A chain of unattended shops needs a robot that takes packaged goods from shelves along an aisle and sets them on a hand-over counter. Staff restock beside it, so it has to be safe near people. The product is a six-axis collaborative arm that travels on a floor rail, with a camera and a vacuum gripper. Most goods weigh up to 2 kg. The arm must also carry heavier tooling, and must bolt to pedestals that customers already own.

The maker casts and machines aluminium and assembles drives. It can't make precision reducers or motor windings, and its longest milled piece is 1,300 mm. Shops have no technicians, so a failed joint is changed on site with hand tools.

| Item | Target or limit |
|---|---|
| Volume | 3,000 a year |
| Reach | 1,300 mm |
| Payload at the tool face | 12.5 kg, besides camera and gripper |
| Goods held by suction | 2 kg |
| Joint speed | 120°/s at base and shoulder, 180°/s beyond |
| Joint range | one whole turn each way |
| Repeatability | ±0.1 mm |
| Rail travel and speed | at least 1.0 m, 1 m/s |
| Rail size | at most 2,400 long, 500 wide, 320 mm from floor to arm |
| Arm mass | at most 40 kg (two-person lift) |
| Arm supply | 48 V, at most 700 W |
| Power failure | every joint holds its load; the carriage stops safely from full speed |
| Arm protection | IP54 |
| Safety | ISO 10218-1, stop functions in two channels |
| Tool face | ISO 9409-1-50-4-M6 |
| Foot | four M8 on a 170 mm circle |
| Joint change | within 1 hour |
| Works cost, arm and rail | at most €12,000 |

## Design

**What 12.5 kg at full stretch asks**

1. The links are 612.7 and 571.55 mm, and the wrist adds 119.85, so the reach is 1,304 mm. With the last joint turned outward, the tool face lies √(119.85² + 116.55²) = 167 mm from wrist 1. The payload alone then loads the shoulder with 12.5 × 9.81 × 1.351 = 166 Nm, the elbow with 12.5 × 9.81 × 0.739 = 91 Nm, and wrist 1 with 12.5 × 9.81 × 0.167 = 20 Nm. With links and tooling I estimate 309, 143 and 26 Nm.

2. The rail also keeps the arm short. A fixed arm that covers the same aisle needs about 0.6 m more reach. Its payload moment is then 12.5 × 9.81 × 1.9 = 233 Nm before any link is counted. 

**Three joint sizes, one plan**

3. Base and shoulder share a 151 mm joint, the elbow is 117 mm, and the three wrists are 91 mm. One size throughout would save patterns. But the large gear and motor weigh 4.1 kg against 0.9 kg for a wrist set. Three of them at about 1.2 m add 9.6 × 9.81 × 1.2 = 113 Nm at the shoulder, which has only 330 - 309 = 21 Nm to spare.

4. Each joint has a bought strain wave gear with a crossed roller bearing, and a frameless motor on a hollow shaft. A planetary reducer with one arcminute of play would move the tool 0.38 mm. Encoders on both sides of the gear let the controller correct its wind-up. The flexspline is fixed to the housing, so the ratio is 101. The large motor gives 15 A × 0.23 × 101 × 0.8 = 279 Nm.

| Nm | Gravity, estimated | Motor, lasting | Controller limit | Gear peak |
|---|---|---|---|---|
| Base, shoulder | 309 (shoulder) | 279 | 330 | 433 |
| Elbow | 143 | 139 | 150 | 204 |
| Wrists | 26 | 40 | 54 | 70 |

   Motor speeds are 20 × 101 = 2,020 and 30 × 101 = 3,030 rev/min. Two ball bearings carry each motor shaft.

5. The tubes are 6063-T6, 108 × 6 and 85 × 2.5 mm. At their bored ends the walls are 5.4 and 2.0 mm. There 330 Nm gives 8 MPa and 150 Nm gives 14 MPa. The cast neck of a housing's port is weaker: it sees up to 90 MPa at the controller's limit. A power cut can stop the large joint with 730 Nm and the elbow with 340 Nm, so up to 90 × 730 / 330 = 199 MPa and 90 × 340 / 150 = 204 MPa, about where A356-T6 yields. Before release these necks must be thickened or the brakes set to slip earlier.

**Holding the arm when the power goes**

6. A usual spring-applied brake needs a coil that overcomes its whole clamping spring. Here a disc spring, of about 410 N in the large joint and trimmed by a chosen shim, always clamps a four-armed star on the motor shaft. A solenoid lifts only a 4 mm pin, against 2 N. When power goes, the pin drops between the arms and the star slips until the joint stops. It slips at about 5.1 Nm, so the large joint holds about 510 Nm, 1.65 times its gravity load.

**Seams that open in a shop**

7. The ten seams have toothed rims drawn together by two V-clamp halves with two tangential screws. A ring of eight screws at each seam would mean 80 screws instead of 20, and access all round. One wide tooth and one wide gap let each seam close in one position only. A rubber band covers the clamp, and a gasket seals each cap.

8. Supply and bus run from board to board through the hollow shafts. The supply wires are AWG18 to the forearm, then AWG20 as far as wrist 3. Plug pairs in foot and forearm allow ready-wired groups. The camera's USB cable runs outside in loops, so it can be replaced without opening a joint.

**Castings decide the cost**

9. Housings, corner piece and foot are gravity die cast in A356. Milling a large housing from solid starts with about 151 × 165 × 157 mm, or 10.6 kg of aluminium. Pressure die casting can't use the sand core that forms the room inside a housing. The cost aim also gives two like halves to every clamp, and one pin guide and one pair of encoder rings to all joints.

**The rail**

10. The bed has two 45 × 135 mm extruded beams on three sleepers. Each beam is two lengths of 1,057.5 mm, because the mill takes 1,300. They meet on the middle sleeper and are dowelled there.

11. Rack and pinion drives the carriage. A ball screw of 20 mm lead would need 3,000 rev/min, and one 20 mm thick and 1.5 m long whips at about 1,100. The pinion's pitch radius is 20 mm, so 900 N takes 18 Nm. At 1 m/s it turns at 477 rev/min, and the motor at 2,387 through 5:1. A lasting 300 N takes 300 × 0.02 / 5 = 1.2 Nm from the 400 W motor.

12. Guide blocks stand 315 mm apart across the rail and 210 along it. At 330 Nm lengthwise a block bears 330 / 0.21 / 2 + 68 × 9.81 / 4 = 950 N, which is light duty for size 25, rated at about 20 kN, and leaves room for the carriage's acceleration.

13. From 145 mm before the buffers, fork switches cut the drive if the carriage runs faster than creep speed. The servo's brake needs 20 mm of reaction and 68 / (2 × 325) = 0.105 m, so 125 mm. If it fails, two 40 J buffers take ½ × 68 × 1² = 34 J.

**Tool end**

14. A six-axis force sensor sits between the last joint and the tool face. A 0.4 mm labyrinth keeps the seam band's drag off it. The 60 mm cup seals on a 57 mm circle; at 0.8 bar of vacuum it holds 2,552 mm² × 0.08 = 204 N, and 204 × 0.0285 = 5.8 Nm against the tipping of a pack. A 30 mm cup seals on 27 mm and would hold 46 N and 0.6 Nm, too little for 2 kg gripped by the side, which takes 80 N and 4 Nm.

**Making**

- Castings: aged to T6, turned and milled. Threads and fits are masked before paint; the foot stays bare.
- Output flanges, plates, hubs, tube ends: turned aluminium. Motor shafts: turned C45, seal tracks hardened and ground.
- Clamp halves: 42CrMo4 plate, drilled, then turned as a screwed ring.
- Caps: injection moulded PC-ABS. Bands: moulded NBR.
- Beams, saddles, pin guides, heat bridges: extruded, sawn, milled where they locate something.
- Carriage, robot plate, servo mount: milled plate. Chain tray: bent sheet.
- Bought: gears, motors, bearings, seals, solenoids, encoder rings, force sensor, camera, gripper, guide rails, geared servo, drag chain.

**Assembly and service**

1. Dowel and bolt the bed; lay in the drag chain; fit rack, guide rails, blocks, carriage and drive. A shim over the servo mount sets the backlash: 0.1 mm of shim changes it by 0.07.
2. Build each joint on the bench: stator, shaft set, rear plate, gear, output flange, brake, encoders, board, and the wires through its shaft.
3. Join foot, joints and tubes upward. At each seam feed or join the plugs, mesh the teeth, close the clamp, stretch the band.
4. Fit the tool end and close the caps; add camera and gripper; strap on the outer cable.
5. To change a joint, switch off and prop the joint and all beyond it where they stopped, since a failed joint may not lay the arm down and an open seam lets it drop. Free the camera cable where it is held there, take off the joint's cap, and its neighbour's where its wires end there, then unplug it and open the seams at its two ends. Plugs in the foot, forearm and tool end are reached only through an open seam.

**Check against the brief**

| Target | Verdict |
|---|---|
| Reach | met, 1,304 mm |
| Payload | missed as a lasting load: at full stretch shoulder and elbow need 309 and 143 Nm, the motors last at 279 and 139; with the payload's centre at the tool face, by estimate within the short-time limits of 330 and 150 Nm, which leave little for acceleration; both need motors that last beyond 309 / (101 × 0.8) = 3.8 and 1.8 Nm, so the arm's mass and these moments must be worked out anew; the gears bear 281 and 140 Nm as a cubic mean over all turning, and a lift from level to 60° makes 309 × 0.85 = 263 and 143 × 0.85 = 122 Nm: to be checked for the heaviest working cycle |
| Suction, 2 kg | met for a straight lift, 204 N against 20 N; side grip to be tested, on the smallest packs too, since the lip needs 60 mm of flat face: at a friction of 0.5 and twofold safety it takes 20 × 2 / 0.5 = 80 N, and against the tipping of a pack 200 mm deep 20 × 0.1 × 2 = 4 Nm, where the cup gives 204 N and 5.8 Nm |
| Joint speeds | met with light loads: with 2 kg the shoulder alone takes (309 - 166 + 2 × 9.81 × 1.351) × 2.09 / 0.8 = 443 W, and its motor makes 40 of the 48 V; missed when the shoulder lifts its full load: even 279 Nm at 120°/s takes 279 × 2.09 / 0.8 = 730 W at the motor, and the supply gives 615 W; with that, 309 Nm rises at 615 × 0.8 / 309 = 1.59 rad/s or 91°/s at most: does this suffice, or may the supply exceed 700 W, with plugs and wires for 309 × 2.09 / 0.8 / 48 = 17 A where the weakest plugs now bear 10? |
| Joint range | missed: the joints have no stops, but the upper tube meets the rail and the folded forearm meets the base joint; with the shoulder 277 + 181 = 458 mm above the floor, a 613 mm upper arm can't pass below it: may these two joints turn less? |
| Repeatability | to be tested |
| Rail travel, speed | travel met, 1.2 m; 1 m/s only over the middle 0.91 m, because the last 145 mm at each end are for creep speed; should the buyer, still to be asked, want it over a full metre, bed and rack must grow by 90 mm, and the rack, then 1,334 mm long, must be made in two lengths |
| Rail size | met, 2,115 × 450 mm, foot at 277 |
| Arm mass | met with the present motors, 33.5 kg; open with the stronger ones |
| Supply | met, 48 V, 615 W |
| Power failure | holding met by calculation, 510, 237 and 57 Nm against 309, 143 and 26, after a joint at rest sinks by up to 90 / 101 = 0.9°; strength of the housing necks in a stop from full speed open; carriage stop 125 of 145 mm, to be tested |
| IP54, ISO 10218-1 | safety near people missed as long as no scanners slow the robot; IP54 and stop functions to be tested; two processors in each joint can each cut the drive and drop the brake |
| Tool face, foot | met: four M6 on a 50 mm circle, 63 mm spigot, 31.5 mm recess, 6 mm pin hole; four 8.5 mm holes for M8 on 170 mm |
| Joint change | to be tested |
| Cost | not costed: bought parts, material and works hours have to be added up against the €12,000; served by castings, shared pieces and like clamp halves |
| Volume | served by the castings, moulded caps and extrusions; line output to be tested |

Weak spots, of which I accept only the last:

- Cut off at full speed downward, shoulder and elbow run on by an estimated 15° and 20°. At full reach 15° is 0.34 m, enough to hurt someone restocking: safety scanners must slow arm and carriage while anyone is near, to a speed found by measuring contact forces, which costs pace. Where the scanners stand and how far they look has to be worked out from this run-on, the carriage's stopping distance and the shelves of the aisle. The model that follows has neither the scanners nor the stronger motors, and both hold up its release, as do the housing necks.
- Near the ends of a whole turn the camera cable bends to a radius of about 16 to 19 mm, where such cable wants 40. It is a wearing part, but needs wider loops, unless the buyer agrees to less turn.
- The force sensor bears the full payload but measures only to 100 N, and 12.5 kg weighs 123 N. A wider range must be fitted, or the buyer asked whether heavy tooling can do without force readings.
- The sawn ends of beams and saddles and the chain tray's rim need deburring by hand.

design.py (build123d, millimetres) builds the pieces and their assembly, and ends with product, the parts list, where each made piece names the folder of its shop programs. Its other words: bodies: what moves as one, the first standing still; joins: how the copies of a body hold; joints: a tree, each at 0 in the pose drawn; holds_by: the pair that keeps a setting, or hand, or load; stops: copies that meet at the end of a range; couples: gears, screws, belts and cables; order: each copy with the way it comes from, and how far; show: about six seconds of the product at work; stands: false if it is held, hung or bolted down; mounted: what a wall, door or bench holds; carries: the load of its use; yearly: how many are made in a year; spec: the ratings, loads, sizes and flows of such a product; drives: what moves each axis; tools: tool points with their payload; unit: two parts of one bought reducer or screw; harnesses: wires and cables with their ends, holds and runs, cut to length. Part 1 of 4:

FILE: design.py
"""Six-axis collaborative arm (1,300 mm, 12.5 kg) on a store rail, with camera and vacuum gripper."""
from collections import namedtuple
from dataclasses import dataclass
from math import acos, ceil, cos, hypot, pi, radians, sin, tan
from types import SimpleNamespace

from build123d import *


# ---------------------------------------------------------------- links and pose
SHOULDER_HEIGHT, UPPER_ARM, FOREARM = 180.7, 612.7, 571.55
SHOULDER_OFFSET, ELBOW_OFFSET = 176, 136.7
WRIST_1_OFFSET, WRIST_2_OFFSET, TOOL_OFFSET = 134.85, 119.85, 116.55
PAYLOAD = 12.5
POSE = {"base": -16, "shoulder": 24, "elbow": 64.5, "wrist 1": -1.5, "wrist 2": -90, "wrist 3": 200}

# ---------------------------------------------------------------- fits and threads, on the diameter
SLIP, WIDE_SLIP, BOND, SEAT, SOFT_PRESS = 0.04, 0.1, 0.06, 0.02, 0.08
JOURNAL = 0.01  # ground to k5 for the ball bearings
REGISTER = 0.01  # fine turned to H6/h5: what centres the wave generator in its gear
LEAD, STOCK, CAST_ROUND = 0.3, 1.5, 2  # lead-in chamfer; machining stock and inside corners of castings
EDGE_BREAK = 0.5  # on the cut edges of bed and carriage
PITCH = {2: 0.4, 2.5: 0.45, 3: 0.5, 4: 0.7, 5: 0.8, 6: 1, 8: 1.25, 10: 1.5}
CLEAR = {2: 2.4, 3: 3.4, 4: 4.5, 5: 5.5, 6: 6.6, 8: 9}
CAP_HEAD = {2: (3.8, 1.5), 3: (5.5, 2.5), 4: (7, 3), 5: (8.5, 4), 6: (10, 5), 8: (13, 6)}  # ISO 4762: head, key
BUTTON_HEAD = {3: (5.7, 1.65, 2), 4: (7.6, 2.2, 2.5), 5: (9.5, 2.75, 3)}  # ISO 7380: head, height, key

# ---------------------------------------------------------------- what all joints share
FLANK, TEETH = 30, 36  # face teeth and V-clamp of every seam
TOOTH_SLOPE = tan(radians(FLANK)) * tan(pi / TEETH / 2)
INDEX = 1.25 * 360 / TEETH  # the one wide tooth stands so far to the left, the one wide gap so far to the right
BAND_WALL, CLAMP_GAP, CLAMP_RELIEF, SEAM_PLAY, RING_PLAY = 1.5, 0.5, 0.4, 1, 0.7
NECK_ROUND, FLANK_ROUND = 1, 0.5
BAND = SimpleNamespace(stretch=0.02, lip=1.5, tip=0.6, squeeze=0.3)
RATIO, EFFICIENCY = 100, 0.8
BEARING_WIDTH, SEAL_WIDTH, SPRING_HEIGHT, SLIDE_RING, PILOT, LIP = 7, 4, 1, 3, 1.5, 1
REAR_LIP = 1.5  # the rear plate's lip holds the wave washer clear of the turning thrust washer
SEAL_BOSS, HUB_SCREW = 1, (2.5, 5)
DIAMOND = SimpleNamespace(land=0.2, waist=0.85, lead=0.8, shank={3: 2.5, 4: 3, 5: 4})  # relieved locating pin: land and waist as shares of the head's size; the shank for each head
TUBE_HUB = SimpleNamespace(wall=5, length=5, screw=2.6, flat=0.4, flat_l=4.5, angles=(0, 90))  # on the output flange, past the teeth's pitch plane
TUBE_BEARING = SimpleNamespace(w=4, depth=10, end_play=0.5, fit=0.005, relief=0.1)  # 67 series, below the encoder hub's set screw in the motor shaft
STAR_ARMS, STAR_OVERLAP, THRUST_WASHER, KEY_FLAT = 4, 0.7, 1, 0.6
STAR_ARM = SimpleNamespace(tip=2.5, flank=10, blend=15, corner=0.5)  # width at the tip, taper of each flank, radius into the ring and at the tip
LINING, GLUE_LINE, BRAKE_SHIM = 0.85, 0.05, 0.5  # a lining is drawn with its glue line
PIN = SimpleNamespace(d=4, plunger=6, tail=2, pole=11, gap=0.5, play=0.03)
PIN_GUIDE = SimpleNamespace(nose=3, foot=2.5, back=8.7, under=3.5, h=8, w=18, screw_x=5.7, screws=(-6, 6), pocket=6, web=4.2, reach=6, deck=16.2, top=20)  # x outward from the pin
SOLENOID, COIL_OHMS = SimpleNamespace(d=15, length=16, flats=14, thread=8, pitch=0.75, nose=3.5), 40
BOARD_WINDOW = SimpleNamespace(reach=PIN_GUIDE.reach + 2, w=PIN_GUIDE.w + 2, corner=3)
HEAT_BRIDGE = SimpleNamespace(nose=2.5, foot=1.5, back=9, under=4, h=16, w=32, y=8, screw_x=5, screws=(3, 11.5), grip=8.5, arch=8, pad=1.25)  # x outward from the pin's circle
# A nonius ring has two tracks 3.6 apart. The outer one's diameter is 2 x pairs x pole / pi: 52.15 and 30.56.
Encoder = namedtuple("Encoder", "chip pairs pole bore d")
MOTOR_RING, OUTPUT_RING, TRACK_GAP = Encoder("iC-MU", 64, 1.28, 42, 55), Encoder("iC-MU150", 32, 1.5, 20.5, 33.5), 3.6
RING_HEIGHT, READ_GAP, HUB_FLOOR, HUB_R = 1.5, 1.4, 4.2, 20  # the readers stand 0.9 into the gap
BOARD, WIRE_PLATE, GROMMET_HOLE, WIRE_SLOT, LEAD_SLOT, LEAD_NOTCH, CLIP_HEIGHT = 1.6, 1.5, 9, 3, 14, 12, 3
GASKET, GASKET_SQUEEZED, CAP_BEAD, CAP_STEP, CAP_DRAFT = 3, 2, 3.2, 1.2, 2
Disc = namedtuple("Disc", "d bore t free fitted newtons")  # thin disc spring, fitted at half its travel or less
Circlip = namedtuple("Circlip", "groove t width")  # DIN 471
Bearing = namedtuple("Bearing", "name bore d")


class Size(SimpleNamespace):
    """One size of joint. z runs along its axis from the side port's centre toward the cap, x out of the port."""

    def __init__(self, **given):
        super().__init__(**given)
        s = self
        s.seam_r, s.half_gap = s.r - 1, s.clamp_w / 2 + SEAM_PLAY
        s.clamp_r, s.neck_r = s.seam_r - BAND_WALL, s.rim_r - s.vee
        s.rim_root, s.head_room = s.rim_t + s.vee * tan(radians(FLANK)), s.screw - s.floor + 0.5
        s.mouth, s.gear_face = s.half_gap - s.out, s.flange_t - s.out
        s.gear_back = s.gear_face + s.gear_l
        s.ring_face, s.ledge = s.gear_back - s.ring_l, s.gear_back + s.plate_t
        s.bulkhead = s.ledge + 3 * s.screw + 3
        s.cam_face, s.seal_floor = s.gear_face + 2, s.gear_face + SEAL_BOSS - SEAL_WIDTH
        s.shaft_start, s.tube_start = s.seal_floor + 0.8, -s.out - TUBE_HUB.length
        s.cam_back = s.cam_face + s.cam_l + 2 * s.set_screw
        s.front_bearing = s.gear_back + LIP + SEAL_WIDTH + 0.5
        s.stack_from = s.front_bearing + BEARING_WIDTH + 2.5
        s.stack_to = s.stack_from + s.stack
        s.deck = s.stack_to + s.turns + PILOT + 1
        s.plate_top = s.deck + s.rear_t
        s.rear_bearing = s.plate_top - REAR_LIP - SPRING_HEIGHT - BEARING_WIDTH
        s.star_z = s.plate_top + 1
        s.washer_z, s.spring_z = s.star_z - LINING - THRUST_WASHER, s.star_z + s.star_t + LINING + THRUST_WASHER
        s.shim_z = s.spring_z + s.disc.fitted
        s.circlip_z = s.shim_z + BRAKE_SHIM
        s.hub_z = s.circlip_z + s.circlip.t
        s.shaft_end = s.hub_z + HUB_FLOOR
        s.tube_bearing_z, s.lead_r = s.shaft_end - TUBE_BEARING.depth, s.stator_d / 2 - 4.5
        s.board_z = s.plate_top + s.board_lift
        s.ring_z = s.board_z - READ_GAP - RING_HEIGHT
        s.wire_plate_z = s.board_z + BOARD + s.plate_lift
        s.post_top = s.wire_plate_z + WIRE_PLATE + s.cap_lift
        s.sleeve_r, s.board_r = s.stator_d / 2 + s.wall, s.r - s.wall - 2
        s.bearing_d, s.rotor_seat = s.shaft_d + 12, s.shaft_d + 3.5
        s.tube_seat, s.washer_d, s.key_flat, s.stroke = s.tube_d - s.tube_wall + 1, s.bearing_d - 5, s.star_seat / 2 - KEY_FLAT, s.star_t + PIN.gap
        s.index_gap = ceil(pi * s.rim_r / TEETH + 2 * (s.tip + 0.1) / tan(radians(FLANK)))
        s.dowel = (s.screw, 2 * s.screw + 2)
        s.rated = round(s.amps * s.nm_per_amp * (RATIO + 1) * EFFICIENCY)


LARGE = Size(
    name="Large", r=75.5, wall=4, blend=5, out=87, port=SHOULDER_OFFSET - 87,
    top=87, rim_high=76, rim_low=45, cap_wall=2.5, cap_edge=6,
    clamp_w=11, rim_r=62, vee=3, rim_t=2.5, bore_r=55, throat_r=50, haunch=12, tip=0.8, floor=2, flange_t=9, clamp_screw_r=67.5, clamp_seat=10,
    gear="32", gear_peak=433, gear_stop=841, gear_d=142, gear_l=42, ring_l=21, spline_d=110, flex_d=82, cam_l=14, ring_circle=132, spline_circle=100,
    screw=5, screws=12, gear_screw_l=35, flange_screw_l=16, clamp_screw_l=16, set_screw=5,
    stator_d=115, rotor_d=74, stack=35, turns=7, shaft_d=35, bearing="6807", preload=250, tube_d=20, tube_wall=4, board_bore=16, plate_t=5, rear_t=5,
    nose_d=28, nose_seal_d=35, cam_seat=30, track_d=32, seal_d=42, tube_bearing=Bearing("6703", 17, 23),
    star_seat=28, star_ring=38, star_t=2, disc=Disc(42, 28.5, 0.8, 1.8, 1.3, 410), shim_d=40, circlip=Circlip(26.6, 1.5, 3.2), pin_r=34, pin_angle=240,
    post_r=63, posts=6, post_screw=4, post_stud=12, board_lift=17, plate_lift=12, cap_lift=18,
    grommet=4.6, amps=15, nm_per_amp=0.23, peak=330, speed=120, gauge=16, clip_y=-21, tails={"motor": 80, "brake": 26, "port": (44, 30), "shaft": (75, 75)},
    plugs={"motor": (55, 11), "port power": (52, -12), "port bus": (47, -24), "shaft power": (37, 43), "shaft bus": (22, 51), "brake": (-37, -34)},
    grams={"Bearing outer ring": 800, "Bearing inner ring": 560, "Circular spline": 620, "Flexspline": 230, "Wave generator": 390, "Stator": 1050, "Rotor": 420})
MEDIUM = Size(
    name="Elbow", r=58.5, wall=3.5, blend=3.5, out=67, port=ELBOW_OFFSET - 67,
    top=68, rim_high=57, rim_low=33, cap_wall=2.2, cap_edge=6,
    clamp_w=9, rim_r=47, vee=2.5, rim_t=2, bore_r=40.5, throat_r=37, haunch=9, tip=0.6, floor=2, flange_t=7.5, clamp_screw_r=51.5, clamp_seat=6,
    gear="25", gear_peak=204, gear_stop=369, gear_d=110, gear_l=34, ring_l=19, spline_d=85, flex_d=62, cam_l=11, ring_circle=102, spline_circle=73,
    screw=4, screws=12, gear_screw_l=30, flange_screw_l=12, clamp_screw_l=12, set_screw=4,
    stator_d=85, rotor_d=53, stack=20, turns=5, shaft_d=25, bearing="6805", preload=150, tube_d=14, tube_wall=2, board_bore=12, plate_t=4, rear_t=4,
    nose_d=20, nose_seal_d=26, cam_seat=22, track_d=24, seal_d=32, tube_bearing=Bearing("6701", 12, 18),
    star_seat=22, star_ring=31, star_t=2, disc=Disc(32, 22.4, 0.6, 1.4, 1.05, 247), shim_d=30, circlip=Circlip(21, 1.2, 2.8), pin_r=31, pin_angle=270,
    post_r=47.5, posts=4, post_screw=3, post_stud=10, board_lift=17, plate_lift=12, cap_lift=8,
    grommet=4.6, amps=11.5, nm_per_amp=0.15, peak=150, speed=180, gauge=18, clip_y=-17.5, tails={"motor": 66, "brake": 22, "port": (43, 30), "shaft": (60, 60)},
    plugs={"motor": (42, 11), "port power": (39, -13.5), "port bus": (34, -24), "shaft power": (9.5, 42), "shaft bus": (-4, 44), "brake": (-20, -33)},
    grams={"Bearing outer ring": 430, "Bearing inner ring": 290, "Circular spline": 310, "Flexspline": 110, "Wave generator": 180, "Stator": 480, "Rotor": 180})
SMALL = Size(
    name="Wrist", r=45.5, wall=3.2, blend=5, out=60, port=WRIST_2_OFFSET - 60,
    top=58, rim_high=48, rim_low=24, cap_wall=2, cap_edge=5,
    clamp_w=7, rim_r=36, vee=2, rim_t=1.6, bore_r=30.5, throat_r=29, haunch=4, tip=0.5, floor=1.5, flange_t=6.5, clamp_screw_r=39.5, clamp_seat=4.5,
    gear="17", gear_peak=70, gear_stop=143, gear_d=80, gear_l=26, ring_l=16, spline_d=60, flex_d=43, cam_l=8, ring_circle=74, spline_circle=54,
    screw=3, screws=8, gear_screw_l=25, flange_screw_l=10, clamp_screw_l=10, set_screw=3,
    stator_d=60, rotor_d=36, stack=16, turns=4, shaft_d=20, bearing="6804", preload=80, tube_d=12, tube_wall=2, board_bore=10, plate_t=3, rear_t=4,
    nose_d=16, nose_seal_d=22, cam_seat=18, track_d=19, seal_d=27, tube_bearing=Bearing("6700", 10, 15),
    star_seat=18, star_ring=27, star_t=1.5, disc=Disc(26, 18.3, 0.4, 0.95, 0.75, 71), shim_d=25, circlip=Circlip(17, 1.2, 2.4), pin_r=31, pin_angle=240,
    post_r=35, posts=3, post_screw=3, post_stud=10, board_lift=16, plate_lift=10, cap_lift=8,
    grommet=3.8, amps=3.5, nm_per_amp=0.14, peak=54, speed=180, gauge=22, clip_y=-9, tails={"motor": 70, "brake": 19, "port": (35, 24), "shaft": (45, 45), "tool": (45,)},
    plugs={"motor": (29, 11), "port power": (27, -18), "port bus": (29.5, -1.5), "shaft power": (4, 33), "shaft bus": (-7, 32), "brake": (-30, -15), "tool": (-18, 27.5)},
    grams={"Bearing outer ring": 220, "Bearing inner ring": 130, "Circular spline": 120, "Flexspline": 55, "Wave generator": 70, "Stator": 220, "Rotor": 70})
SIZES = (LARGE, MEDIUM, SMALL)
LONG_PORT = WRIST_1_OFFSET - SMALL.out  # wrist 2

# ---------------------------------------------------------------- foot, tubes, corner
FOOT = SimpleNamespace(d=190, rim=20, height=SHOULDER_HEIGHT - LARGE.out, room_r=72, roof_r=66, roof=74,
                       circle=170, bolt=8, hole=8.5, pin=8, pin_slot=10, pocket_r=7, pocket_flare=40, socket_z=45, socket_x=82, socket=20)
UPPER_TUBE = SimpleNamespace(d=108, wall=6, seat=97.2, spigot=40, start=LARGE.port + 40, end=UPPER_ARM - MEDIUM.port - 17)
FORE_TUBE = SimpleNamespace(d=85, wall=2.5, seat=81, spigot=25, start=MEDIUM.port + 33, end=FOREARM - SMALL.port - 13)
FLARE_BLEND = 0.55  # radius between flare and tube, as a share of the flare's length
COLLAR, TUBE_BOND = 4, 0.2  # the ends are bonded into bored seats, in a jig that sets length and clocking
CORNER_BEND, CORNER_WALL = 59.5, 4

# ---------------------------------------------------------------- tool end: z from the tool face toward the wrist
TOOL = SimpleNamespace(length=TOOL_OFFSET - SMALL.out, spigot=63, spigot_l=6.5, recess=31.5, recess_l=6.2, circle=50, pin=6,  # ISO 9409-1-50-4-M6
                       face_t=14, wall=6, socket_z=40, flat_x=42, flat_w=14, socket=8)
SENSOR = SimpleNamespace(d=66, height=11, hub=54, hub_circle=45, hub_angle=17, ring_circle=53, base_t=4, pilot=30, pilot_l=2, skirt=2.5, pin=(4, 8))
TOOL_SEAM = SimpleNamespace(collar=2, gap=0.4, lap=2.5)  # greased labyrinth between the sensor's two sides
TOOL_BOARD = SimpleNamespace(r=29, lift=6, post_r=23, lead=(-10, 0))
SENSOR_PINS = ("+3V3", "SDA", "SCL", "GND")
TOOL_PINS = ("TOOL_A", "TOOL_B", "IN_1", "IN_0", "+24V", "OUT_1", "OUT_0", "GND")  # M8 socket, 8 poles
BRACKET = SimpleNamespace(t=5, d=80, neck=44, head=62, head_l=24)
CAMERA = SimpleNamespace(x=76, length=90, side=25, screws=45)
COUPLING = SimpleNamespace(d=75, t=14, rim=3, recess=71, circle=62, index=(4, 10), index_angle=160)
CONTACTS = SimpleNamespace(x=-11, nose=(14, 5.8), length=30, w=8, t=7, ledge=5, screws=22, play=0.2, sleeve=5)
GRIPPER = SimpleNamespace(d=83, waist=46, flare=14, length=128, lamp=30, lid=8.5, rib=6, stem=12, cup=30, cup_d=60, thread=13.16)  # G1/4
OUTER_CABLE, GRIPPER_CABLE, STRAP = 4, 4.2, (5, 1.2)
STRAP_HEAD = SimpleNamespace(side=8, h=5.5, angle=-40)
CABLE_SADDLE = SimpleNamespace(pad=14, t=1.5, eye=3.7, from_seam=12, from_port=15, barrel_turn=90, port_turn=-75)
CAMERA_CLIP = SimpleNamespace(x=56, turn=-15)
REPEATER = SimpleNamespace(length=42, w=22, t=13, tail=10, axis=FORE_TUBE.d / 2 + 6, x=238, turn=140)  # under the forearm
EXTENDER = SimpleNamespace(w=30, length=56, h=12, x=140, y=102, screws=22, screw_y=-10)  # behind the foot

# ---------------------------------------------------------------- rail
SLEEPER = SimpleNamespace(length=450, width=90, t=20, at=(-900, 0, 900), anchor_x=205, jack=(10, 25), jack_y=30, pin=(8, 20), pin_y=10, pin_depth=12)
BEAM = SimpleNamespace(w=45, h=135, length=2115, x=157.5, cell=45, slot=8.2, lip=3, pocket=(16, 6), land=13, web=4)
DATUM = SimpleNamespace(shoulder=2.5, pad=1, ledge=4)  # milled on the beam in one holding: the guide rail's edge, the rack's back and the ledge under it
GUIDE = SimpleNamespace(w=23, h=22, start=-580, length=1560, pitch=60)  # size 25
BLOCK = SimpleNamespace(w=48, length=84, top=40, under=5.5, holes=35, thread=8, y=105)
SADDLE = SimpleNamespace(w=90, h=50, skirt=36, wall=6)
CARRIAGE = SimpleNamespace(w=405, length=315, t=12)
ROBOT_PLATE = SimpleNamespace(w=315, length=270, t=20, grid=45, edge=1)
MODULE, PINION_TEETH, BACKLASH = 2, 20, 0.15
RACK = SimpleNamespace(w=20, h=24, teeth=198, hole_z=9, screws=6, pitch=235, ahead=67.5)
SERVO = SimpleNamespace(y=105, side=60, gear_l=70, motor_l=125, pilot=50, pilot_l=3, circle=70, shaft=14, shaft_l=35, key=5, leads=(70, 95))  # size 60 gearbox; its shaft's shoulder stands proud of the pilot
PINION = SimpleNamespace(face=20, length=30, hub=30, keyway=9.3, screw=4)
GUARD = SimpleNamespace(t=20, room=25, top=35, low=15, screws=65)
MOUNT = SimpleNamespace(x=-110, t=12, w=80, screws=28, pin=(6, 20), shim=0.5)
STRIKER = SimpleNamespace(t=5, screws=38)
STOP = SimpleNamespace(w=45, t=45, h=88, buffer=(40, 40), buffer_z=65)  # two buffers take the 34 J of 68 kg at 1 m/s in half their length
CHAIN = SimpleNamespace(x=50, w=100, h=35, wall=8, bar=(18, 4), links=27, moving=-285, bend=-604, fixed=-12, screws=50)
CHEEK = SimpleNamespace(w=15, length=44, t=3, screws=24)
RELIEF = SimpleNamespace(w=76, length=15, foot=5.5, screws=88, moving=148, fixed=20)
LANES = {"extender": (-28, OUTER_CABLE), "servo power": (-11, 10), "servo encoder": (6, 6), "arm": (24, 10)}  # place in the chain, diameter
TRAY = SimpleNamespace(w=140, h=20, t=1.5, start=-920, end=45)
TONGUE = SimpleNamespace(t=5, screws=(50, 180))
P_CLIP = SimpleNamespace(x=122, reach=9, w=10, t=1.2, foot=3)
# From `early` before the buffers the flag stays in a fork, and more than creep speed cuts the drive: 20 ms and the brake's 325 N stop 68 kg from 1 m/s in 125 mm.
FLAG = SimpleNamespace(w=180, h=46, t=1.5, early=145, screws=120)
TRAVEL = (-400, 800)

BEAM_TOP = SLEEPER.t + BEAM.h
SADDLE_Z = BEAM_TOP + BLOCK.top
CARRIAGE_Z = SADDLE_Z + SADDLE.h
FOOT_Z = CARRIAGE_Z + CARRIAGE.t + ROBOT_PLATE.t
RACK_Z = SLEEPER.t + BEAM.h / 2 - RACK.hole_z
RACK_Y, RACK_LENGTH = SERVO.y - RACK.ahead * pi * MODULE, RACK.teeth * pi * MODULE
PINION_R = MODULE * PINION_TEETH / 2
PINION_Z = RACK_Z + RACK.h - MODULE + PINION_R
MOUNT_TOP = CARRIAGE_Z - MOUNT.shim - PINION_Z
CHAIN_LOW, CHAIN_HIGH = SLEEPER.t + TRAY.t + CHAIN.h / 2, CARRIAGE_Z - TONGUE.t - CHAIN.h / 2
CHAIN_R = (CHAIN_HIGH - CHAIN_LOW) / 2
CHAIN_PITCH = (CHAIN.fixed + CHAIN.moving - 2 * CHAIN.bend + pi * CHAIN_R) / CHAIN.links
SENSOR_TOP, FLANGE_TOP = TOOL.face_t + SENSOR.height, TOOL.length - SMALL.half_gap - TOOL_SEAM.collar - TOOL_SEAM.gap
TOOL_BOARD_Z = SENSOR_TOP + SENSOR.base_t + TOOL_BOARD.lift
GRIPPER_Z = -BRACKET.t - COUPLING.t
UP = (Align.CENTER, Align.CENTER, Align.MIN)


# ================================================================ sketches and features
def polar(r, angle):
    return r * cos(radians(angle)), r * sin(radians(angle))


def circle_of(d, count, start=0):
    return [polar(d / 2, start + 360 * k / count) for k in range(count)]


def above(z):
    return Plane((0, 0, z), (1, 0, 0), (0, 0, 1))


def below(z):
    return Plane((0, 0, z), (1, 0, 0), (0, 0, -1))


def beside(x, z=0):
    return Plane((x, 0, z), (0, 1, 0), (1, 0, 0))


def broken(points):
    """An outline in which a corner (u, v, c) has a chamfer of c. A negative c is a radius, which is left to the sketch."""
    out = []
    for before, (u, v, *c), after in zip(points[-1:] + points[:-1], points, points[1:] + points[:1]):
        if not c or c[0] < 0:
            out.append((u, v))
            continue
        for q in (before, after):
            share = c[0] / hypot(q[0] - u, q[1] - v)
            out.append((u + (q[0] - u) * share, v + (q[1] - v) * share))
    return out


def outline(points, plane=Plane.XZ):
    with BuildSketch(plane) as sketch:
        Polygon(*broken(points), align=None)
        for u, v, c in (p for p in points if len(p) > 2 and p[2] < 0):
            fillet(sketch.vertices().sort_by_distance((u, v))[0], -c)
    return sketch.sketch


def ring_section(inner, outer, start, end, lead=LEAD):
    return [(r / 2, z, lead) if lead else (r / 2, z) for r, z in ((inner, start), (outer, start), (outer, end), (inner, end))]


@dataclass
class Holes:
    """Like holes sunk into a face. kind: plain, tap or ream; sink: a counterbore's diameter and depth; mouth: the chamfer on its edge."""
    face: Plane
    spots: list
    d: float
    depth: float
    kind: str = "plain"
    blind: bool = False
    sink: tuple = None
    fine: float = None
    mouth: float = 0

    @property
    def pitch(self):
        return self.fine or PITCH[self.d]

    @property
    def drill(self):
        return {"plain": self.d, "ream": self.d - 0.2}.get(self.kind) or self.d - self.pitch

    @property
    def drill_depth(self):
        return self.depth + self.blind * (3 * self.pitch if self.kind == "tap" else 1 if self.kind == "ream" else 0)

    def places(self):
        """Where the screws' heads bear."""
        return [self.face.location * Pos(x, y, -self.sink[1] if self.sink else 0) for x, y in self.spots]

    def threads(self):
        ends = [[tuple(self.face.from_local_coords((x, y, z))) for z in (0, -self.depth)] for x, y in self.spots]
        return [{"male": False, "d": self.d, "pitch": self.pitch, "from": a, "to": b} for a, b in ends]


def drill(*patterns):
    for h in patterns:
        steps = [(h.d, h.depth), *([(h.drill, h.drill_depth)] if h.drill_depth > h.depth else []), *([h.sink] if h.sink else [])]
        for d, depth in steps:
            with BuildSketch(h.face) as circles:
                with Locations(*h.spots):
                    Circle(d / 2)
            extrude(circles.sketch, -depth, mode=Mode.SUBTRACT)
        if h.mouth:
            with Locations(h.face.offset(-h.mouth)), Locations(*h.spots):
                Cone(h.sink[0] / 2, h.sink[0] / 2 + h.mouth, h.mouth, align=UP, mode=Mode.SUBTRACT)


def turned(section, *holes):
    """A plain round piece."""
    with BuildPart() as piece:
        revolve(outline(section), Axis.Z)
        drill(*holes)
    return piece.part


def vee_rim(s, z, way):
    """A coupling's rim, from its neck to its face. z: the teeth's pitch plane; way: where the face looks."""
    return [(s.neck_r, z - way * s.rim_root, -FLANK_ROUND), (s.rim_r, z - way * s.rim_t), (s.rim_r, z + way * s.tip)]


def face_teeth(s, face):
    """Radial V-grooves whose flanks meet on the axis, so that two rims mesh and centre each other. A wide tooth and a wide gap let them close one way only."""
    sections = []
    for r in (s.bore_r - 1, s.rim_r + 1):
        half = (s.tip + 0.1 + TOOTH_SLOPE * r) / tan(radians(FLANK))
        sections.append(outline([(0, -TOOTH_SLOPE * r), (half, s.tip + 0.1), (-half, s.tip + 0.1)], beside(r)))
    with BuildPart() as groove:
        loft(sections, ruled=True)
    with Locations(face), PolarLocations(0, TEETH - 1, INDEX + 360 / TEETH, 360 - 360 / TEETH):
        add(groove.part, mode=Mode.SUBTRACT)
    with Locations(face), PolarLocations((s.bore_r + s.rim_r) / 2, 1, -INDEX):
        Box(s.rim_r - s.bore_r + 2, s.index_gap, 2 * (s.tip + 0.1), mode=Mode.SUBTRACT)


# ================================================================ joint housings and caps
def rim_plane(s, lift=0):
    """The slanted face between housing and cap."""
    return Plane((0, 0, (s.rim_high + s.rim_low) / 2), (2 * s.r, 0, s.rim_high - s.rim_low), (s.rim_low - s.rim_high, 0, 2 * s.r)).offset(lift)


def post_spots(s):
    return circle_of(2 * s.post_r, s.posts, 180 / s.posts)


def housing_tee(s, port, over=15):
    """Barrel and side port, blended, with all three ends left long."""
    with BuildPart() as tee:
        with BuildSketch(Plane((0, 0, -s.out - over), (-1, 0, 0), (0, 0, 1))):
            Circle(s.r)
        extrude(amount=s.out + s.rim_high + 2 * over)
        with BuildSketch(Plane((0, 0, 0), (0, 0, -1), (1, 0, 0))):
            Circle(s.seam_r)
        extrude(amount=port + over)
        fillet([e for e in tee.edges() if e.geom_type not in (GeomType.LINE, GeomType.CIRCLE)], s.blend)
    return tee.part


def housing_room(s, port):
    """The cored room round the motor sleeve, under the cap and in the port"""
    floor, height = Plane((0, 0, s.bulkhead), (-1, 0, 0), (0, 0, 1)), s.deck + STOCK - s.bulkhead
    with BuildSketch() as sleeve:
        Circle(s.sleeve_r)
        with PolarLocations((s.r + s.stator_d / 2) / 2, s.posts, 180 + 180 / s.posts):
            RectangleRounded(s.r - s.stator_d / 2, 2 * s.post_screw + 2, 2)
    with BuildPart() as pockets:
        with BuildSketch(floor) as between_ribs:
            Circle(s.r - s.wall)
            add(sleeve.sketch, mode=Mode.SUBTRACT)
            fillet([v for v in between_ribs.vertices() if abs(v.Y) > 0.01], CAST_ROUND + 1)
        extrude(amount=height)
        fillet(pockets.edges().group_by(Axis.Z)[0], CAST_ROUND)
    with BuildPart() as room:
        with BuildSketch(beside(0)):
            Circle(s.seam_r - s.wall)
        extrude(amount=port - s.half_gap - s.wall - 1)
        fillet(room.edges().sort_by(Axis.X)[-1], s.haunch)
        split(bisect_by=above(-s.bore_r - 1), keep=Keep.TOP)
        with BuildSketch(floor):
            Circle(s.r)
            Rectangle(1.2 * s.r, 2 * s.r + 2)
        extrude(amount=-s.out, mode=Mode.SUBTRACT)
        extrude(floor * sleeve.sketch, height, mode=Mode.SUBTRACT)
        add(pockets.part)
        with BuildSketch(floor.offset(height)):
            Circle(s.r - s.wall)
        extrude(amount=s.top - s.deck - STOCK)
    return room.part


def housing_bore(s):
    """Seat of the slide ring, way in, the one register of gear and front plate, and the seats of stator and rear plate"""
    ring, gear, stator, register = s.gear_d / 2 + 0.8, s.gear_d / 2, s.stator_d / 2, s.gear_back - 8
    return [(ring + LEAD, s.mouth), (ring, s.mouth + LEAD), (ring, s.mouth + SLIDE_RING), (gear + 0.15, s.mouth + SLIDE_RING), (gear + 0.15, register - 1), (gear, register), (gear, s.ledge),
            (stator + 0.5, s.ledge), (stator, s.ledge + 0.5), (stator, s.stack_to), (stator - 1, s.stack_to), (stator - 1, s.deck)]


def housing_holes(s):
    return [Holes(below(s.ledge), circle_of(s.ring_circle, s.screws, 180 / s.screws), s.screw, 2 * s.screw + 1, "tap", True),
            Holes(above(s.deck), post_spots(s), s.post_screw, 2 * s.post_screw + 1.5, "tap", True)]


def lead_slot_end(s):
    return s.sleeve_r + 0.5


def make_housing(s, port=None):
    """The port's neck is thickened inward and haunched into the shell: at peak torque its rounded root sees under 90 MPa."""
    port, seat = port or s.port, s.r - s.wall - 1
    neck = [(s.r, port - s.half_gap), (s.neck_r, port - s.half_gap, -NECK_ROUND), *vee_rim(s, port, 1), (s.r, port + s.tip)]
    with BuildPart() as housing:
        add(housing_tee(s, port))
        split(bisect_by=above(s.mouth), keep=Keep.TOP)
        chamfer(housing.edges().sort_by(Axis.Z)[0], LEAD)
        split(bisect_by=beside(port + s.tip), keep=Keep.BOTTOM)
        split(bisect_by=rim_plane(s), keep=Keep.BOTTOM)
        add(housing_room(s, port), mode=Mode.SUBTRACT)
        revolve(outline([(0, s.mouth), *housing_bore(s), (seat, s.deck), (seat, s.plate_top), (0, s.plate_top)]), Axis.Z, mode=Mode.SUBTRACT)
        revolve(outline([(x, r, *c) for r, x, *c in neck]), Axis.X, mode=Mode.SUBTRACT)
        for r, depth in ((s.throat_r, s.half_gap + s.wall + 1), (s.bore_r, s.head_room)):
            with BuildSketch(beside(port + s.tip)):
                Circle(r)
            extrude(amount=-s.tip - depth, mode=Mode.SUBTRACT)
        with BuildSketch(above(s.stack_to + 0.5)):  # way out for the motor's leads
            SlotCenterPoint((lead_slot_end(s) - 5, 0), (lead_slot_end(s), 0), LEAD_SLOT)
        extrude(amount=s.deck - s.stack_to, mode=Mode.SUBTRACT)
        drill(*housing_holes(s))
        face_teeth(s, beside(port))
    return housing.part


def cap_dome(s, inset):
    r, lean = s.r - CAP_STEP - inset, tan(radians(CAP_DRAFT))
    with BuildPart() as dome:
        revolve(outline([(0, s.rim_low - 2), (r + 2 * lean, s.rim_low - 2), (r - (s.top - inset - s.rim_low) * lean, s.top - inset), (0, s.top - inset)], Plane.YZ), Axis.Z)
        fillet(dome.edges().filter_by(GeomType.CIRCLE).sort_by(Axis.Z)[-1], s.cap_edge - inset)
    return dome.part


def cap_outside(s):
    """Dome, bead along the slanted rim, and screw wells."""
    seat, well = s.post_top + s.cap_wall, BUTTON_HEAD[s.post_screw][0] / 2 + 0.3
    with BuildPart() as cap:
        with Locations((0, 0, s.rim_low - 2)):
            Cone(s.r + 0.5, s.r - 0.2, s.top - s.rim_low, align=UP)
        split(bisect_by=rim_plane(s, GASKET_SQUEEZED + CAP_BEAD), keep=Keep.BOTTOM)
        add(cap_dome(s, 0))
        split(bisect_by=rim_plane(s, GASKET_SQUEEZED), keep=Keep.TOP)
        with Locations(above(seat)), Locations(*post_spots(s)):
            Cone(well, well + 0.3, s.top - seat + 1, align=UP, mode=Mode.SUBTRACT)
        drill(Holes(above(seat), post_spots(s), CLEAR[s.post_screw], s.cap_wall))
    return cap.part


def cap_room(s):
    """The inside, less the screw bosses and the ribs that tie them to the wall"""
    boss = BUTTON_HEAD[s.post_screw][0] / 2 + 1.7
    with BuildPart() as room:
        add(cap_dome(s, s.cap_wall))
        with Locations(above(s.post_top)), PolarLocations(s.post_r, s.posts, 180 / s.posts):
            Cone(boss, boss + 0.3, s.top - s.post_top, rotation=(0, 0, 180), align=UP, mode=Mode.SUBTRACT)
        with BuildSketch(above(s.post_top + 1)):
            with PolarLocations(s.post_r + boss + 1, s.posts, 180 / s.posts):
                Rectangle(4, 1.1)
        extrude(amount=s.top - s.post_top, taper=-1, mode=Mode.SUBTRACT)
    return room.part


def make_cap(s):
    with BuildPart() as cap:
        add(cap_outside(s))
        add(cap_room(s), mode=Mode.SUBTRACT)
    return cap.part


def gasket_ellipses(s):
    return [(r / rim_plane(s).z_dir.Z, r) for r in (s.r - 0.2, s.r - s.wall - 0.3)]


def make_gasket(s):
    with BuildPart() as gasket:
        with BuildSketch():
            Ellipse(*gasket_ellipses(s)[0])
            Ellipse(*gasket_ellipses(s)[1], mode=Mode.SUBTRACT)
        extrude(amount=GASKET)
    return gasket.part


# ================================================================ seams
def clamp_groove(s):
    """Radius and half width of the V at its mouth and at its floor."""
    ease = CLAMP_RELIEF * tan(radians(FLANK))
    return (s.neck_r + CLAMP_RELIEF, s.rim_root - ease), (s.rim_r + CLAMP_RELIEF, s.rim_t - ease)


def clamp_holes(s):
    """One end takes the screw's head, the other the thread, so that two like halves make a ring."""
    return [Holes(Plane((0, s.clamp_seat, 0), (1, 0, 0), (0, 1, 0)), [(s.clamp_screw_r, 0)], CLEAR[s.screw], s.clamp_seat - CLAMP_GAP),
            Holes(Plane((0, CLAMP_GAP, 0), (1, 0, 0), (0, -1, 0)), [(-s.clamp_screw_r, 0)], s.screw, s.clamp_screw_l - s.clamp_seat + 1, "tap", True)]


def clamp_pocket(s):
    return CAP_HEAD[s.screw][0] + 0.5


def make_clamp_half(s):
    (inner, mouth), (floor, root) = clamp_groove(s)
    w = s.clamp_w / 2
    with BuildPart() as half:
        revolve(outline([(inner, -w), (s.clamp_r, -w), (s.clamp_r, w), (inner, w), (inner, mouth), (floor, root), (floor, -root), (inner, -mouth)]), Axis.Z, 180)
        split(bisect_by=Plane.XZ.offset(-CLAMP_GAP), keep=Keep.BOTTOM)
        with BuildSketch(clamp_holes(s)[0].face):  # pocket for the screw's head
            SlotCenterPoint((s.clamp_r, 0), (s.clamp_screw_r, 0), clamp_pocket(s))
        extrude(amount=s.clamp_r, mode=Mode.SUBTRACT)
        drill(*clamp_holes(s))
    return half.part


def band_section(s):
    """As moulded: it is stretched over the clamp, and a greased lip at each side presses on the shoulder beside it."""
    inner, reach = round(s.clamp_r * (1 - BAND.stretch) - 0.05, 1), s.half_gap + BAND.squeeze
    side = [(inner, reach - BAND.lip), (inner + BAND.tip, reach), (inner + 2 * BAND.tip, reach), (s.seam_r + 0.3, s.clamp_w / 2 - 0.5)]
    return side + [(r, -z) for r, z in side[::-1]]


def make_band(s):
    return turned(band_section(s))


def slide_ring_section(s):
    """Shut in between its step and the clamp. It stands proud of the housing's mouth, so that metal never meets metal; the parts between stray by 0.45 at most."""
    return ring_section(2 * s.neck_r + 0.2, s.gear_d + 1.6 + SOFT_PRESS, s.mouth - SEAM_PLAY + RING_PLAY, s.mouth + SLIDE_RING)


def make_slide_ring(s):
    return turned(slide_ring_section(s))


# ================================================================ inside a joint
def output_flange_section(s):
    """Seat of the output seal inside, toothed rim, and the hub that holds the cable tube outside."""
    z, bore, seal = -s.out, s.tube_seat / 2, s.nose_seal_d / 2
    return [(bore, s.seal_floor, LEAD), (seal, s.seal_floor), (seal, s.gear_face + SEAL_BOSS, LEAD), (seal + 2, s.gear_face + SEAL_BOSS, LEAD), (seal + 2, s.gear_face), (s.neck_r, s.gear_face, LEAD),
            *vee_rim(s, z, -1), (s.bore_r, z - s.tip), (s.bore_r, z + s.floor), (bore + TUBE_HUB.wall, z + s.floor), (bore + TUBE_HUB.wall, s.tube_start, LEAD), (bore, s.tube_start, LEAD)]


def tube_screw_holes(s):
    face = beside(s.tube_seat / 2 + TUBE_HUB.wall, -s.out - TUBE_HUB.screw)
    return [Holes(Plane(Rot(0, 0, angle) * face.location), [(0, 0)], HUB_SCREW[0], TUBE_HUB.wall + 0.2, "tap") for angle in TUBE_HUB.angles]


def output_flange_holes(s):
    """For the screws, and for the dowel and the diamond pin, which are pressed in over an anvil that lies in the recess."""
    face, t = below(s.floor - s.out), s.flange_t - s.floor
    pins = [Holes(face, [spot], d - SEAT, t, "ream") for spot, d in zip(circle_of(s.spline_circle, 2), (s.screw, DIAMOND.shank[s.screw]))]
    return [Holes(face, circle_of(s.spline_circle, s.screws, 180 / s.screws), CLEAR[s.screw], t), *pins]


def make_output_flange(s):
    with BuildPart() as flange:
        revolve(outline(output_flange_section(s)), Axis.Z)
        drill(*output_flange_holes(s), *tube_screw_holes(s))
        face_teeth(s, below(-s.out))
    return flange.part


def cable_tube_section(s):
    """Journal and encoder seat are cut in one chucking. It comes out toward the cap, with its bearing and its ring, when the set screws in the flange are undone."""
    bore, r, end, step = s.tube_d / 2 - s.tube_wall, s.tube_d / 2, s.ring_z + RING_HEIGHT, s.tube_bearing_z + TUBE_BEARING.w
    front, journal, back = (s.tube_seat - SEAT) / 2, (s.tube_bearing.bore + JOURNAL) / 2, (s.tube_bearing.bore - SEAT) / 2
    return [(bore, s.tube_start, LEAD), (front, s.tube_start, LEAD), (front, s.seal_floor), (r, s.seal_floor), (r, s.tube_bearing_z, LEAD), (journal, s.tube_bearing_z),
            (journal, step), (back, step + 0.5), (back, end, LEAD), (bore, end, LEAD)]


def make_cable_tube(s):
    with BuildPart() as tube:
        revolve(outline(cable_tube_section(s), Plane.XZ.rotated((0, 0, 225))), Axis.Z)
        for angle in TUBE_HUB.angles:  # two flats key it to the flange; their set screws get 0.15 N m and thread locker
            with Locations(above(s.tube_start)), PolarLocations(s.tube_seat / 2 - TUBE_HUB.flat + 1, 1, angle):
                Box(2, s.tube_d, TUBE_HUB.flat_l, align=UP, mode=Mode.SUBTRACT)
    return tube.part


def front_plate_section(s):
    """Rim and bearing seat are cut in one chucking. It shares one register with the gear, so the wave generator runs within 0.025 of the gear's axis.
    The housing is warmed to let both in; their faces take flange sealant."""
    rim, hub, seat, end = (s.gear_d - REGISTER) / 2, s.bearing_d / 2 + 2.5, (s.bearing_d + SEAT) / 2, s.front_bearing + BEARING_WIDTH
    return [(s.track_d / 2 + 1, s.gear_back), (rim, s.gear_back, LEAD), (rim, s.ledge, 0.5), (hub, s.ledge), (hub, end, LEAD), (seat, end, LEAD),
            (seat, s.front_bearing), (s.seal_d / 2, s.front_bearing, LEAD), (s.seal_d / 2, s.gear_back + LIP), (s.track_d / 2 + 1, s.gear_back + LIP)]


def gear_screw_holes(s, face, depth):
    return Holes(face, circle_of(s.ring_circle, s.screws, 180 / s.screws), CLEAR[s.screw], depth)


def make_front_plate(s):
    return turned(front_plate_section(s), gear_screw_holes(s, below(s.gear_back), s.plate_t))


def rear_plate_section(s):
    pilot, hub, seat = s.stator_d / 2 - 1 - SEAT / 2, s.bearing_d / 2 + 2.5, (s.bearing_d + SEAT) / 2
    return [(seat, s.rear_bearing, LEAD), (hub, s.rear_bearing, LEAD), (hub, s.deck - PILOT), (pilot, s.deck - PILOT, LEAD), (pilot, s.deck), (s.board_r, s.deck, LEAD),
            (s.board_r, s.plate_top, LEAD), (seat - 2, s.plate_top), (seat - 2, s.plate_top - REAR_LIP), (seat, s.plate_top - REAR_LIP)]


def pin_guide_place(s):
    return Rot(0, 0, s.pin_angle) * Pos(s.pin_r, 0, s.plate_top)


def heat_bridge_place(s):
    return Pos(s.pin_r, HEAT_BRIDGE.y, s.plate_top)


def foot_screws(block, **more):
    return Holes(above(block.h), [(block.screw_x, y) for y in block.screws], CLEAR[3], block.h, **more)


GUIDE_SCREWS, BRIDGE_SCREWS = foot_screws(PIN_GUIDE), foot_screws(HEAT_BRIDGE, sink=(6, HEAT_BRIDGE.h - HEAT_BRIDGE.grip))
GUIDE_BORE = Holes(above(PIN_GUIDE.h), [(0, 0)], PIN.d, PIN_GUIDE.h - PIN_GUIDE.under, "ream")
GUIDE_THREAD = Holes(above(PIN_GUIDE.top), GUIDE_BORE.spots, SOLENOID.thread, PIN_GUIDE.top - PIN_GUIDE.deck, "tap", fine=SOLENOID.pitch)


def overhang_section(block, *head):
    """A foot outside the brake star's circle, a nose over it, and what stands on top."""
    return broken([(block.foot, 0), (block.back, 0), *(head or [(block.back, block.h, 0.4)]), (-block.nose, block.h, 0.2), (-block.nose, block.under, 0.2), (block.foot, block.under)]), []


def pin_guide_section(stock=0):
    g = PIN_GUIDE
    return overhang_section(g, (g.back, g.top + stock), (-g.reach, g.top + stock), (-g.reach, g.deck, 0.4), (g.web, g.deck), (g.web, g.h))


def guide_pockets():
    """The lines that the round ends of the screws' pockets follow, out to the back and to the side."""
    return [[(x + PIN_GUIDE.pocket + 1, y), (x, y), (x, 2.2 * y)] for x, y in GUIDE_SCREWS.spots]


def make_pin_guide():
    """Holds the brake pin just above the star, leads the blow into the rear plate, and carries the solenoid over the encoder ring.
    Bore, thread and seat are cut in one set-up: the plunger runs within 0.1 of the coil's axis, where it has 0.15 of air."""
    with BuildPart() as guide:
        add(extrusion(pin_guide_section(), PIN_GUIDE.w, GUIDE_SCREWS, GUIDE_BORE, GUIDE_THREAD))
        for line in guide_pockets():
            with BuildSketch(above(PIN_GUIDE.h)):
                Polygon(*line, align=None)
                offset(amount=PIN_GUIDE.pocket / 2)
            extrude(amount=PIN_GUIDE.top, dir=(0, 0, 1), mode=Mode.SUBTRACT)
    return guide.part


def make_heat_bridge():
    """Leads the 4 to 6 W of the power stage above it into rear plate and housing, at about 2 K/W with its pad. A wrist's stage loses about 1 W and has none."""
    with BuildPart() as bridge:
        add(extrusion(overhang_section(HEAT_BRIDGE), HEAT_BRIDGE.w, BRIDGE_SCREWS))
        with Locations((0, LEAD_NOTCH / 2 - HEAT_BRIDGE.y, 0)):  # it stands clear of the motor's leads
            Box(HEAT_BRIDGE.w, HEAT_BRIDGE.w, HEAT_BRIDGE.arch, align=(Align.CENTER, Align.MAX, Align.MIN), mode=Mode.SUBTRACT)
    return bridge.part


def make_gap_pad():
    with BuildPart() as pad:
        with Locations((-HEAT_BRIDGE.nose, 0, HEAT_BRIDGE.h)):
            Box(HEAT_BRIDGE.nose + HEAT_BRIDGE.back, HEAT_BRIDGE.w, HEAT_BRIDGE.pad, align=(Align.MIN, Align.CENTER, Align.MIN))
    return pad.part


def rear_plate_holes(s):
    blocks = [(pin_guide_place(s), GUIDE_SCREWS)] + [(heat_bridge_place(s), BRIDGE_SCREWS)] * (s is not SMALL)
    threads = [tuple((place * Pos(spot)).position)[:2] for place, screws in blocks for spot in screws.spots]
    return [Holes(above(s.plate_top), post_spots(s), CLEAR[s.post_screw], s.rear_t), Holes(above(s.plate_top), threads, 3, s.rear_t + PILOT * (s is not SMALL), "tap")]


def lead_notch_end(s):
    return s.lead_r + 2.5


def make_rear_plate(s):
    with BuildPart() as plate:
        revolve(outline(rear_plate_section(s)), Axis.Z)
        split(bisect_by=beside(s.sleeve_r), keep=Keep.BOTTOM)  # the wires pass this flat
        if s is not SMALL:
            with BuildSketch(above(s.plate_top)):  # the motor's leads rise through this notch
                SlotCenterPoint((s.sleeve_r, 0), (lead_notch_end(s), 0), LEAD_NOTCH)
            extrude(amount=-s.rear_t - PILOT, mode=Mode.SUBTRACT)
        drill(*rear_plate_holes(s))
    return plate.part


def shaft_steps(s):
    """Diameter, from and to: output seal, wave generator, shaft seal, bearing, collar, rotor, bearing, brake and encoder hub. Each part passes the seats before its own without touching."""
    journal, inboard = s.shaft_d + JOURNAL, s.front_bearing + BEARING_WIDTH
    return [(s.nose_d, s.shaft_start, s.cam_face), (s.cam_seat - REGISTER, s.cam_face, s.cam_back), (s.track_d, s.cam_back, s.front_bearing), (journal, s.front_bearing, inboard),
            (s.rotor_seat, inboard, inboard + 1), (s.rotor_seat + 2.5, inboard + 1, s.stack_from),
            (s.rotor_seat - BOND, s.stack_from, s.rear_bearing), (journal, s.rear_bearing, s.washer_z), (s.star_seat - SLIP, s.washer_z, s.shaft_end)]


def tube_bearing_seat(s):
    """Diameter, from and to. It is ground in one holding with the journals, and the bearing's outer ring floats in it."""
    return s.tube_bearing.d + TUBE_BEARING.fit, s.tube_bearing_z - TUBE_BEARING.end_play, s.tube_bearing_z + TUBE_BEARING.w + TUBE_BEARING.end_play

def motor_shaft_section(s, steps=None, stock=0):
    """From the nose to the front bearing, both seal tracks included, it is induction hardened to 52 HRC and then plunge ground."""
    (d, floor, top), bore, mouth = tube_bearing_seat(s), s.tube_d / 2 + 0.5, (s.tube_bearing.d + TUBE_BEARING.relief) / 2
    outside = [p for d, a, b in steps or shaft_steps(s) for p in (((d / 2, a, LEAD), (d / 2, b)) if b <= s.stack_from else ((d / 2, a), (d / 2, b, 0.2)))]
    return [(bore, s.shaft_start, LEAD), *outside, (mouth, s.shaft_end, 0.2), (mouth, top + 0.5), ((d - stock) / 2, top), ((d - stock) / 2, floor), (bore, floor)]


def circlip_groove(s):
    return ring_section(s.circlip.groove, s.shaft_d, s.circlip_z - 0.1, s.hub_z, 0)


def shaft_flat(s):
    return s.cam_seat / 2 - 0.7


def make_motor_shaft(s):
    with BuildPart() as shaft:
        revolve(outline(motor_shaft_section(s), Plane.YZ), Axis.Z)
        revolve(outline(circlip_groove(s), Plane.YZ), Axis.Z, mode=Mode.SUBTRACT)
        with Locations(above(s.cam_face)), PolarLocations(shaft_flat(s) + 1, 2):  # flats for the set screws
            Box(2, s.shaft_d, s.cam_back - s.cam_face - 0.5, align=UP, mode=Mode.SUBTRACT)
        with Locations(above(s.washer_z)), PolarLocations(s.key_flat + 1, 2):  # flats for the thrust washers and the encoder hub
            Box(2, s.shaft_d, s.shaft_end - s.washer_z, align=UP, mode=Mode.SUBTRACT)
    return shaft.part


def make_brake_star(s):
    """A light ring with long tapered arms. They spring when the dropped pin stops the star at full speed, and so spare the bore of the pin's guide."""
    seat, tip, half = s.star_seat / 2, s.pin_r + STAR_OVERLAP, STAR_ARM.tip / 2
    root = half + (tip - seat) * tan(radians(STAR_ARM.flank))
    with BuildPart() as star:
        with BuildSketch() as blank:
            Circle(s.star_ring / 2)
            with PolarLocations(0, STAR_ARMS):
                Polygon((seat, -root), (tip, -half), (tip, half), (seat, root), align=None)
            fillet(blank.vertices().sort_by_distance((0, 0))[:2 * STAR_ARMS], STAR_ARM.blend)
            fillet(blank.vertices().sort_by_distance((0, 0))[-2 * STAR_ARMS:], STAR_ARM.corner)
            Circle(seat + 0.1, mode=Mode.SUBTRACT)
        extrude(amount=s.star_t)
    return star.part


def make_thrust_washer(s):
    """One on each side of the star, with a lining bonded on. Its flats turn it with the shaft, so that only the linings slip."""
    with BuildPart() as washer:
        Cylinder(s.washer_d / 2, THRUST_WASHER, align=UP)
        with BuildSketch():
            Circle(s.star_seat / 2 + 0.1)
            Rectangle(2 * s.key_flat + WIDE_SLIP, s.washer_d, mode=Mode.INTERSECT)
        extrude(amount=THRUST_WASHER, mode=Mode.SUBTRACT)
    return washer.part


def motor_hub_section(s):
    """Both encoder rings are bonded under a gauge that stands on the board's standoffs and sets the reading gap."""
    pilot, rim, cup, top = (MOTOR_RING.bore - BOND) / 2, MOTOR_RING.d / 2, OUTPUT_RING.d / 2 + 1, s.ring_z + 1
    return [(s.star_seat / 2, s.hub_z, 0.2), (HUB_R, s.hub_z, LEAD), (HUB_R, s.ring_z - RING_HEIGHT), (rim, s.ring_z - RING_HEIGHT, LEAD), (rim, s.ring_z),
            (pilot, s.ring_z), (pilot, top, LEAD), (cup, top), (cup, s.shaft_end), (s.star_seat / 2, s.shaft_end)]


def hub_screw_hole(s):
    return Holes(beside(HUB_R, s.hub_z + HUB_FLOOR / 2), [(0, 0)], HUB_SCREW[0], HUB_R - s.star_seat / 2 + 0.2, "tap")


def make_motor_encoder_hub(s):
    return turned(motor_hub_section(s), hub_screw_hole(s))


def output_hub_section(s):
    pilot, rim, z, top = (OUTPUT_RING.bore - BOND) / 2, OUTPUT_RING.d / 2, s.shaft_end + 0.5, s.ring_z + RING_HEIGHT
    return [(s.tube_bearing.bore / 2, z, 0.2), (rim, z, LEAD), (rim, s.ring_z), (pilot, s.ring_z), (pilot, top, LEAD), (s.tube_bearing.bore / 2, top)]


def make_output_encoder_hub(s):
    return turned(output_hub_section(s))


def solenoid_place(s):
    return pin_guide_place(s) * Pos(0, 0, PIN_GUIDE.top)


def clip_spot(s):
    return s.sleeve_r - 3, -9 if s is SMALL else -25


def drive_board_holes(s):
    """Diameter and spots: wires, standoffs, wire clip."""
    return [(s.board_bore, [(0, 0)]), (s.post_screw + 0.3, post_spots(s)), (3, [clip_spot(s)])]


def drive_board_blank(s):
    """The wires pass the flat; pin guide and solenoid stand free in the window."""
    with BuildSketch() as blank:
        Circle(s.board_r)
        split(bisect_by=beside(s.sleeve_r), keep=Keep.BOTTOM)
        with PolarLocations(s.pin_r - BOARD_WINDOW.reach, 1, s.pin_angle):
            RectangleRounded(BOARD_WINDOW.w + 1, BOARD_WINDOW.w, BOARD_WINDOW.corner, align=(Align.MIN, Align.CENTER), mode=Mode.SUBTRACT)
    return blank.sketch


def make_drive_board(s):
    with BuildPart() as board:
        extrude(drive_board_blank(s), BOARD)
        drill(*(Holes(above(BOARD), spots, d, BOARD) for d, spots in drive_board_holes(s)))
    return board.part


def make_wire_plate(s):
    """Keeps the wires off the board and holds them where they leave the shaft. They slip out through the slot when the board is changed."""
    with BuildPart() as plate:
        with BuildSketch() as blank:
            Circle(0.6 * s.post_r)
            with PolarLocations(s.post_r / 2, s.posts, 180 / s.posts):
                SlotCenterToCenter(s.post_r, 2 * s.post_screw + 2)
            fillet([v for v in blank.vertices() if abs(hypot(v.X, v.Y) - 0.6 * s.post_r) < 0.01 and abs(v.Y) > 0.01], 1.5)
            with PolarLocations(s.pin_r, 1, s.pin_angle):
                RectangleRounded(SOLENOID.d + 3, SOLENOID.d + 4, 3, mode=Mode.SUBTRACT)
            Circle(GROMMET_HOLE / 2, mode=Mode.SUBTRACT)
            Rectangle(s.post_r, WIRE_SLOT, align=(Align.MIN, Align.CENTER), mode=Mode.SUBTRACT)
            with Locations(*post_spots(s)):
                Circle(CLEAR[s.post_screw] / 2, mode=Mode.SUBTRACT)
        extrude(amount=WIRE_PLATE)
    return plate.part


# ---------------------------------------------------------------- bought for a joint
def race(s, gap):
    """The line between the crossed roller bearing's rings."""
    r, mid = s.spline_d / 2 + gap, (s.ring_face + s.gear_back - 2.5) / 2
    return [(r, s.ring_face), (r, mid - 3), (r + 3, mid), (r, mid + 3), (r, s.gear_back - 2.5)]


def make_bearing_outer_ring(s):
    return turned([*race(s, 0.05), ((s.gear_d - REGISTER) / 2, s.gear_back - 2.5), ((s.gear_d - REGISTER) / 2, s.ring_face)], gear_screw_holes(s, below(s.ring_face), s.ring_l))


def make_bearing_inner_ring(s):
    return turned([*race(s, 0), (s.flex_d / 2 + 1.5, s.gear_back - 2.5), (s.flex_d / 2 + 1.5, s.ring_face)])


def spline_holes(s):
    """The flange's pins slide in by hand, so that no press force passes through the crossed roller bearing."""
    screws, dowel, diamond = output_flange_holes(s)
    return [Holes(below(s.gear_face), screws.spots, s.screw, 2 * s.screw + 1, "tap"), Holes(below(s.gear_face), dowel.spots + diamond.spots, s.screw + REGISTER, s.screw + 1)]


def make_circular_spline(s):
    return turned(ring_section(s.flex_d + 0.1, s.spline_d, s.gear_face, s.ring_face), *spline_holes(s))
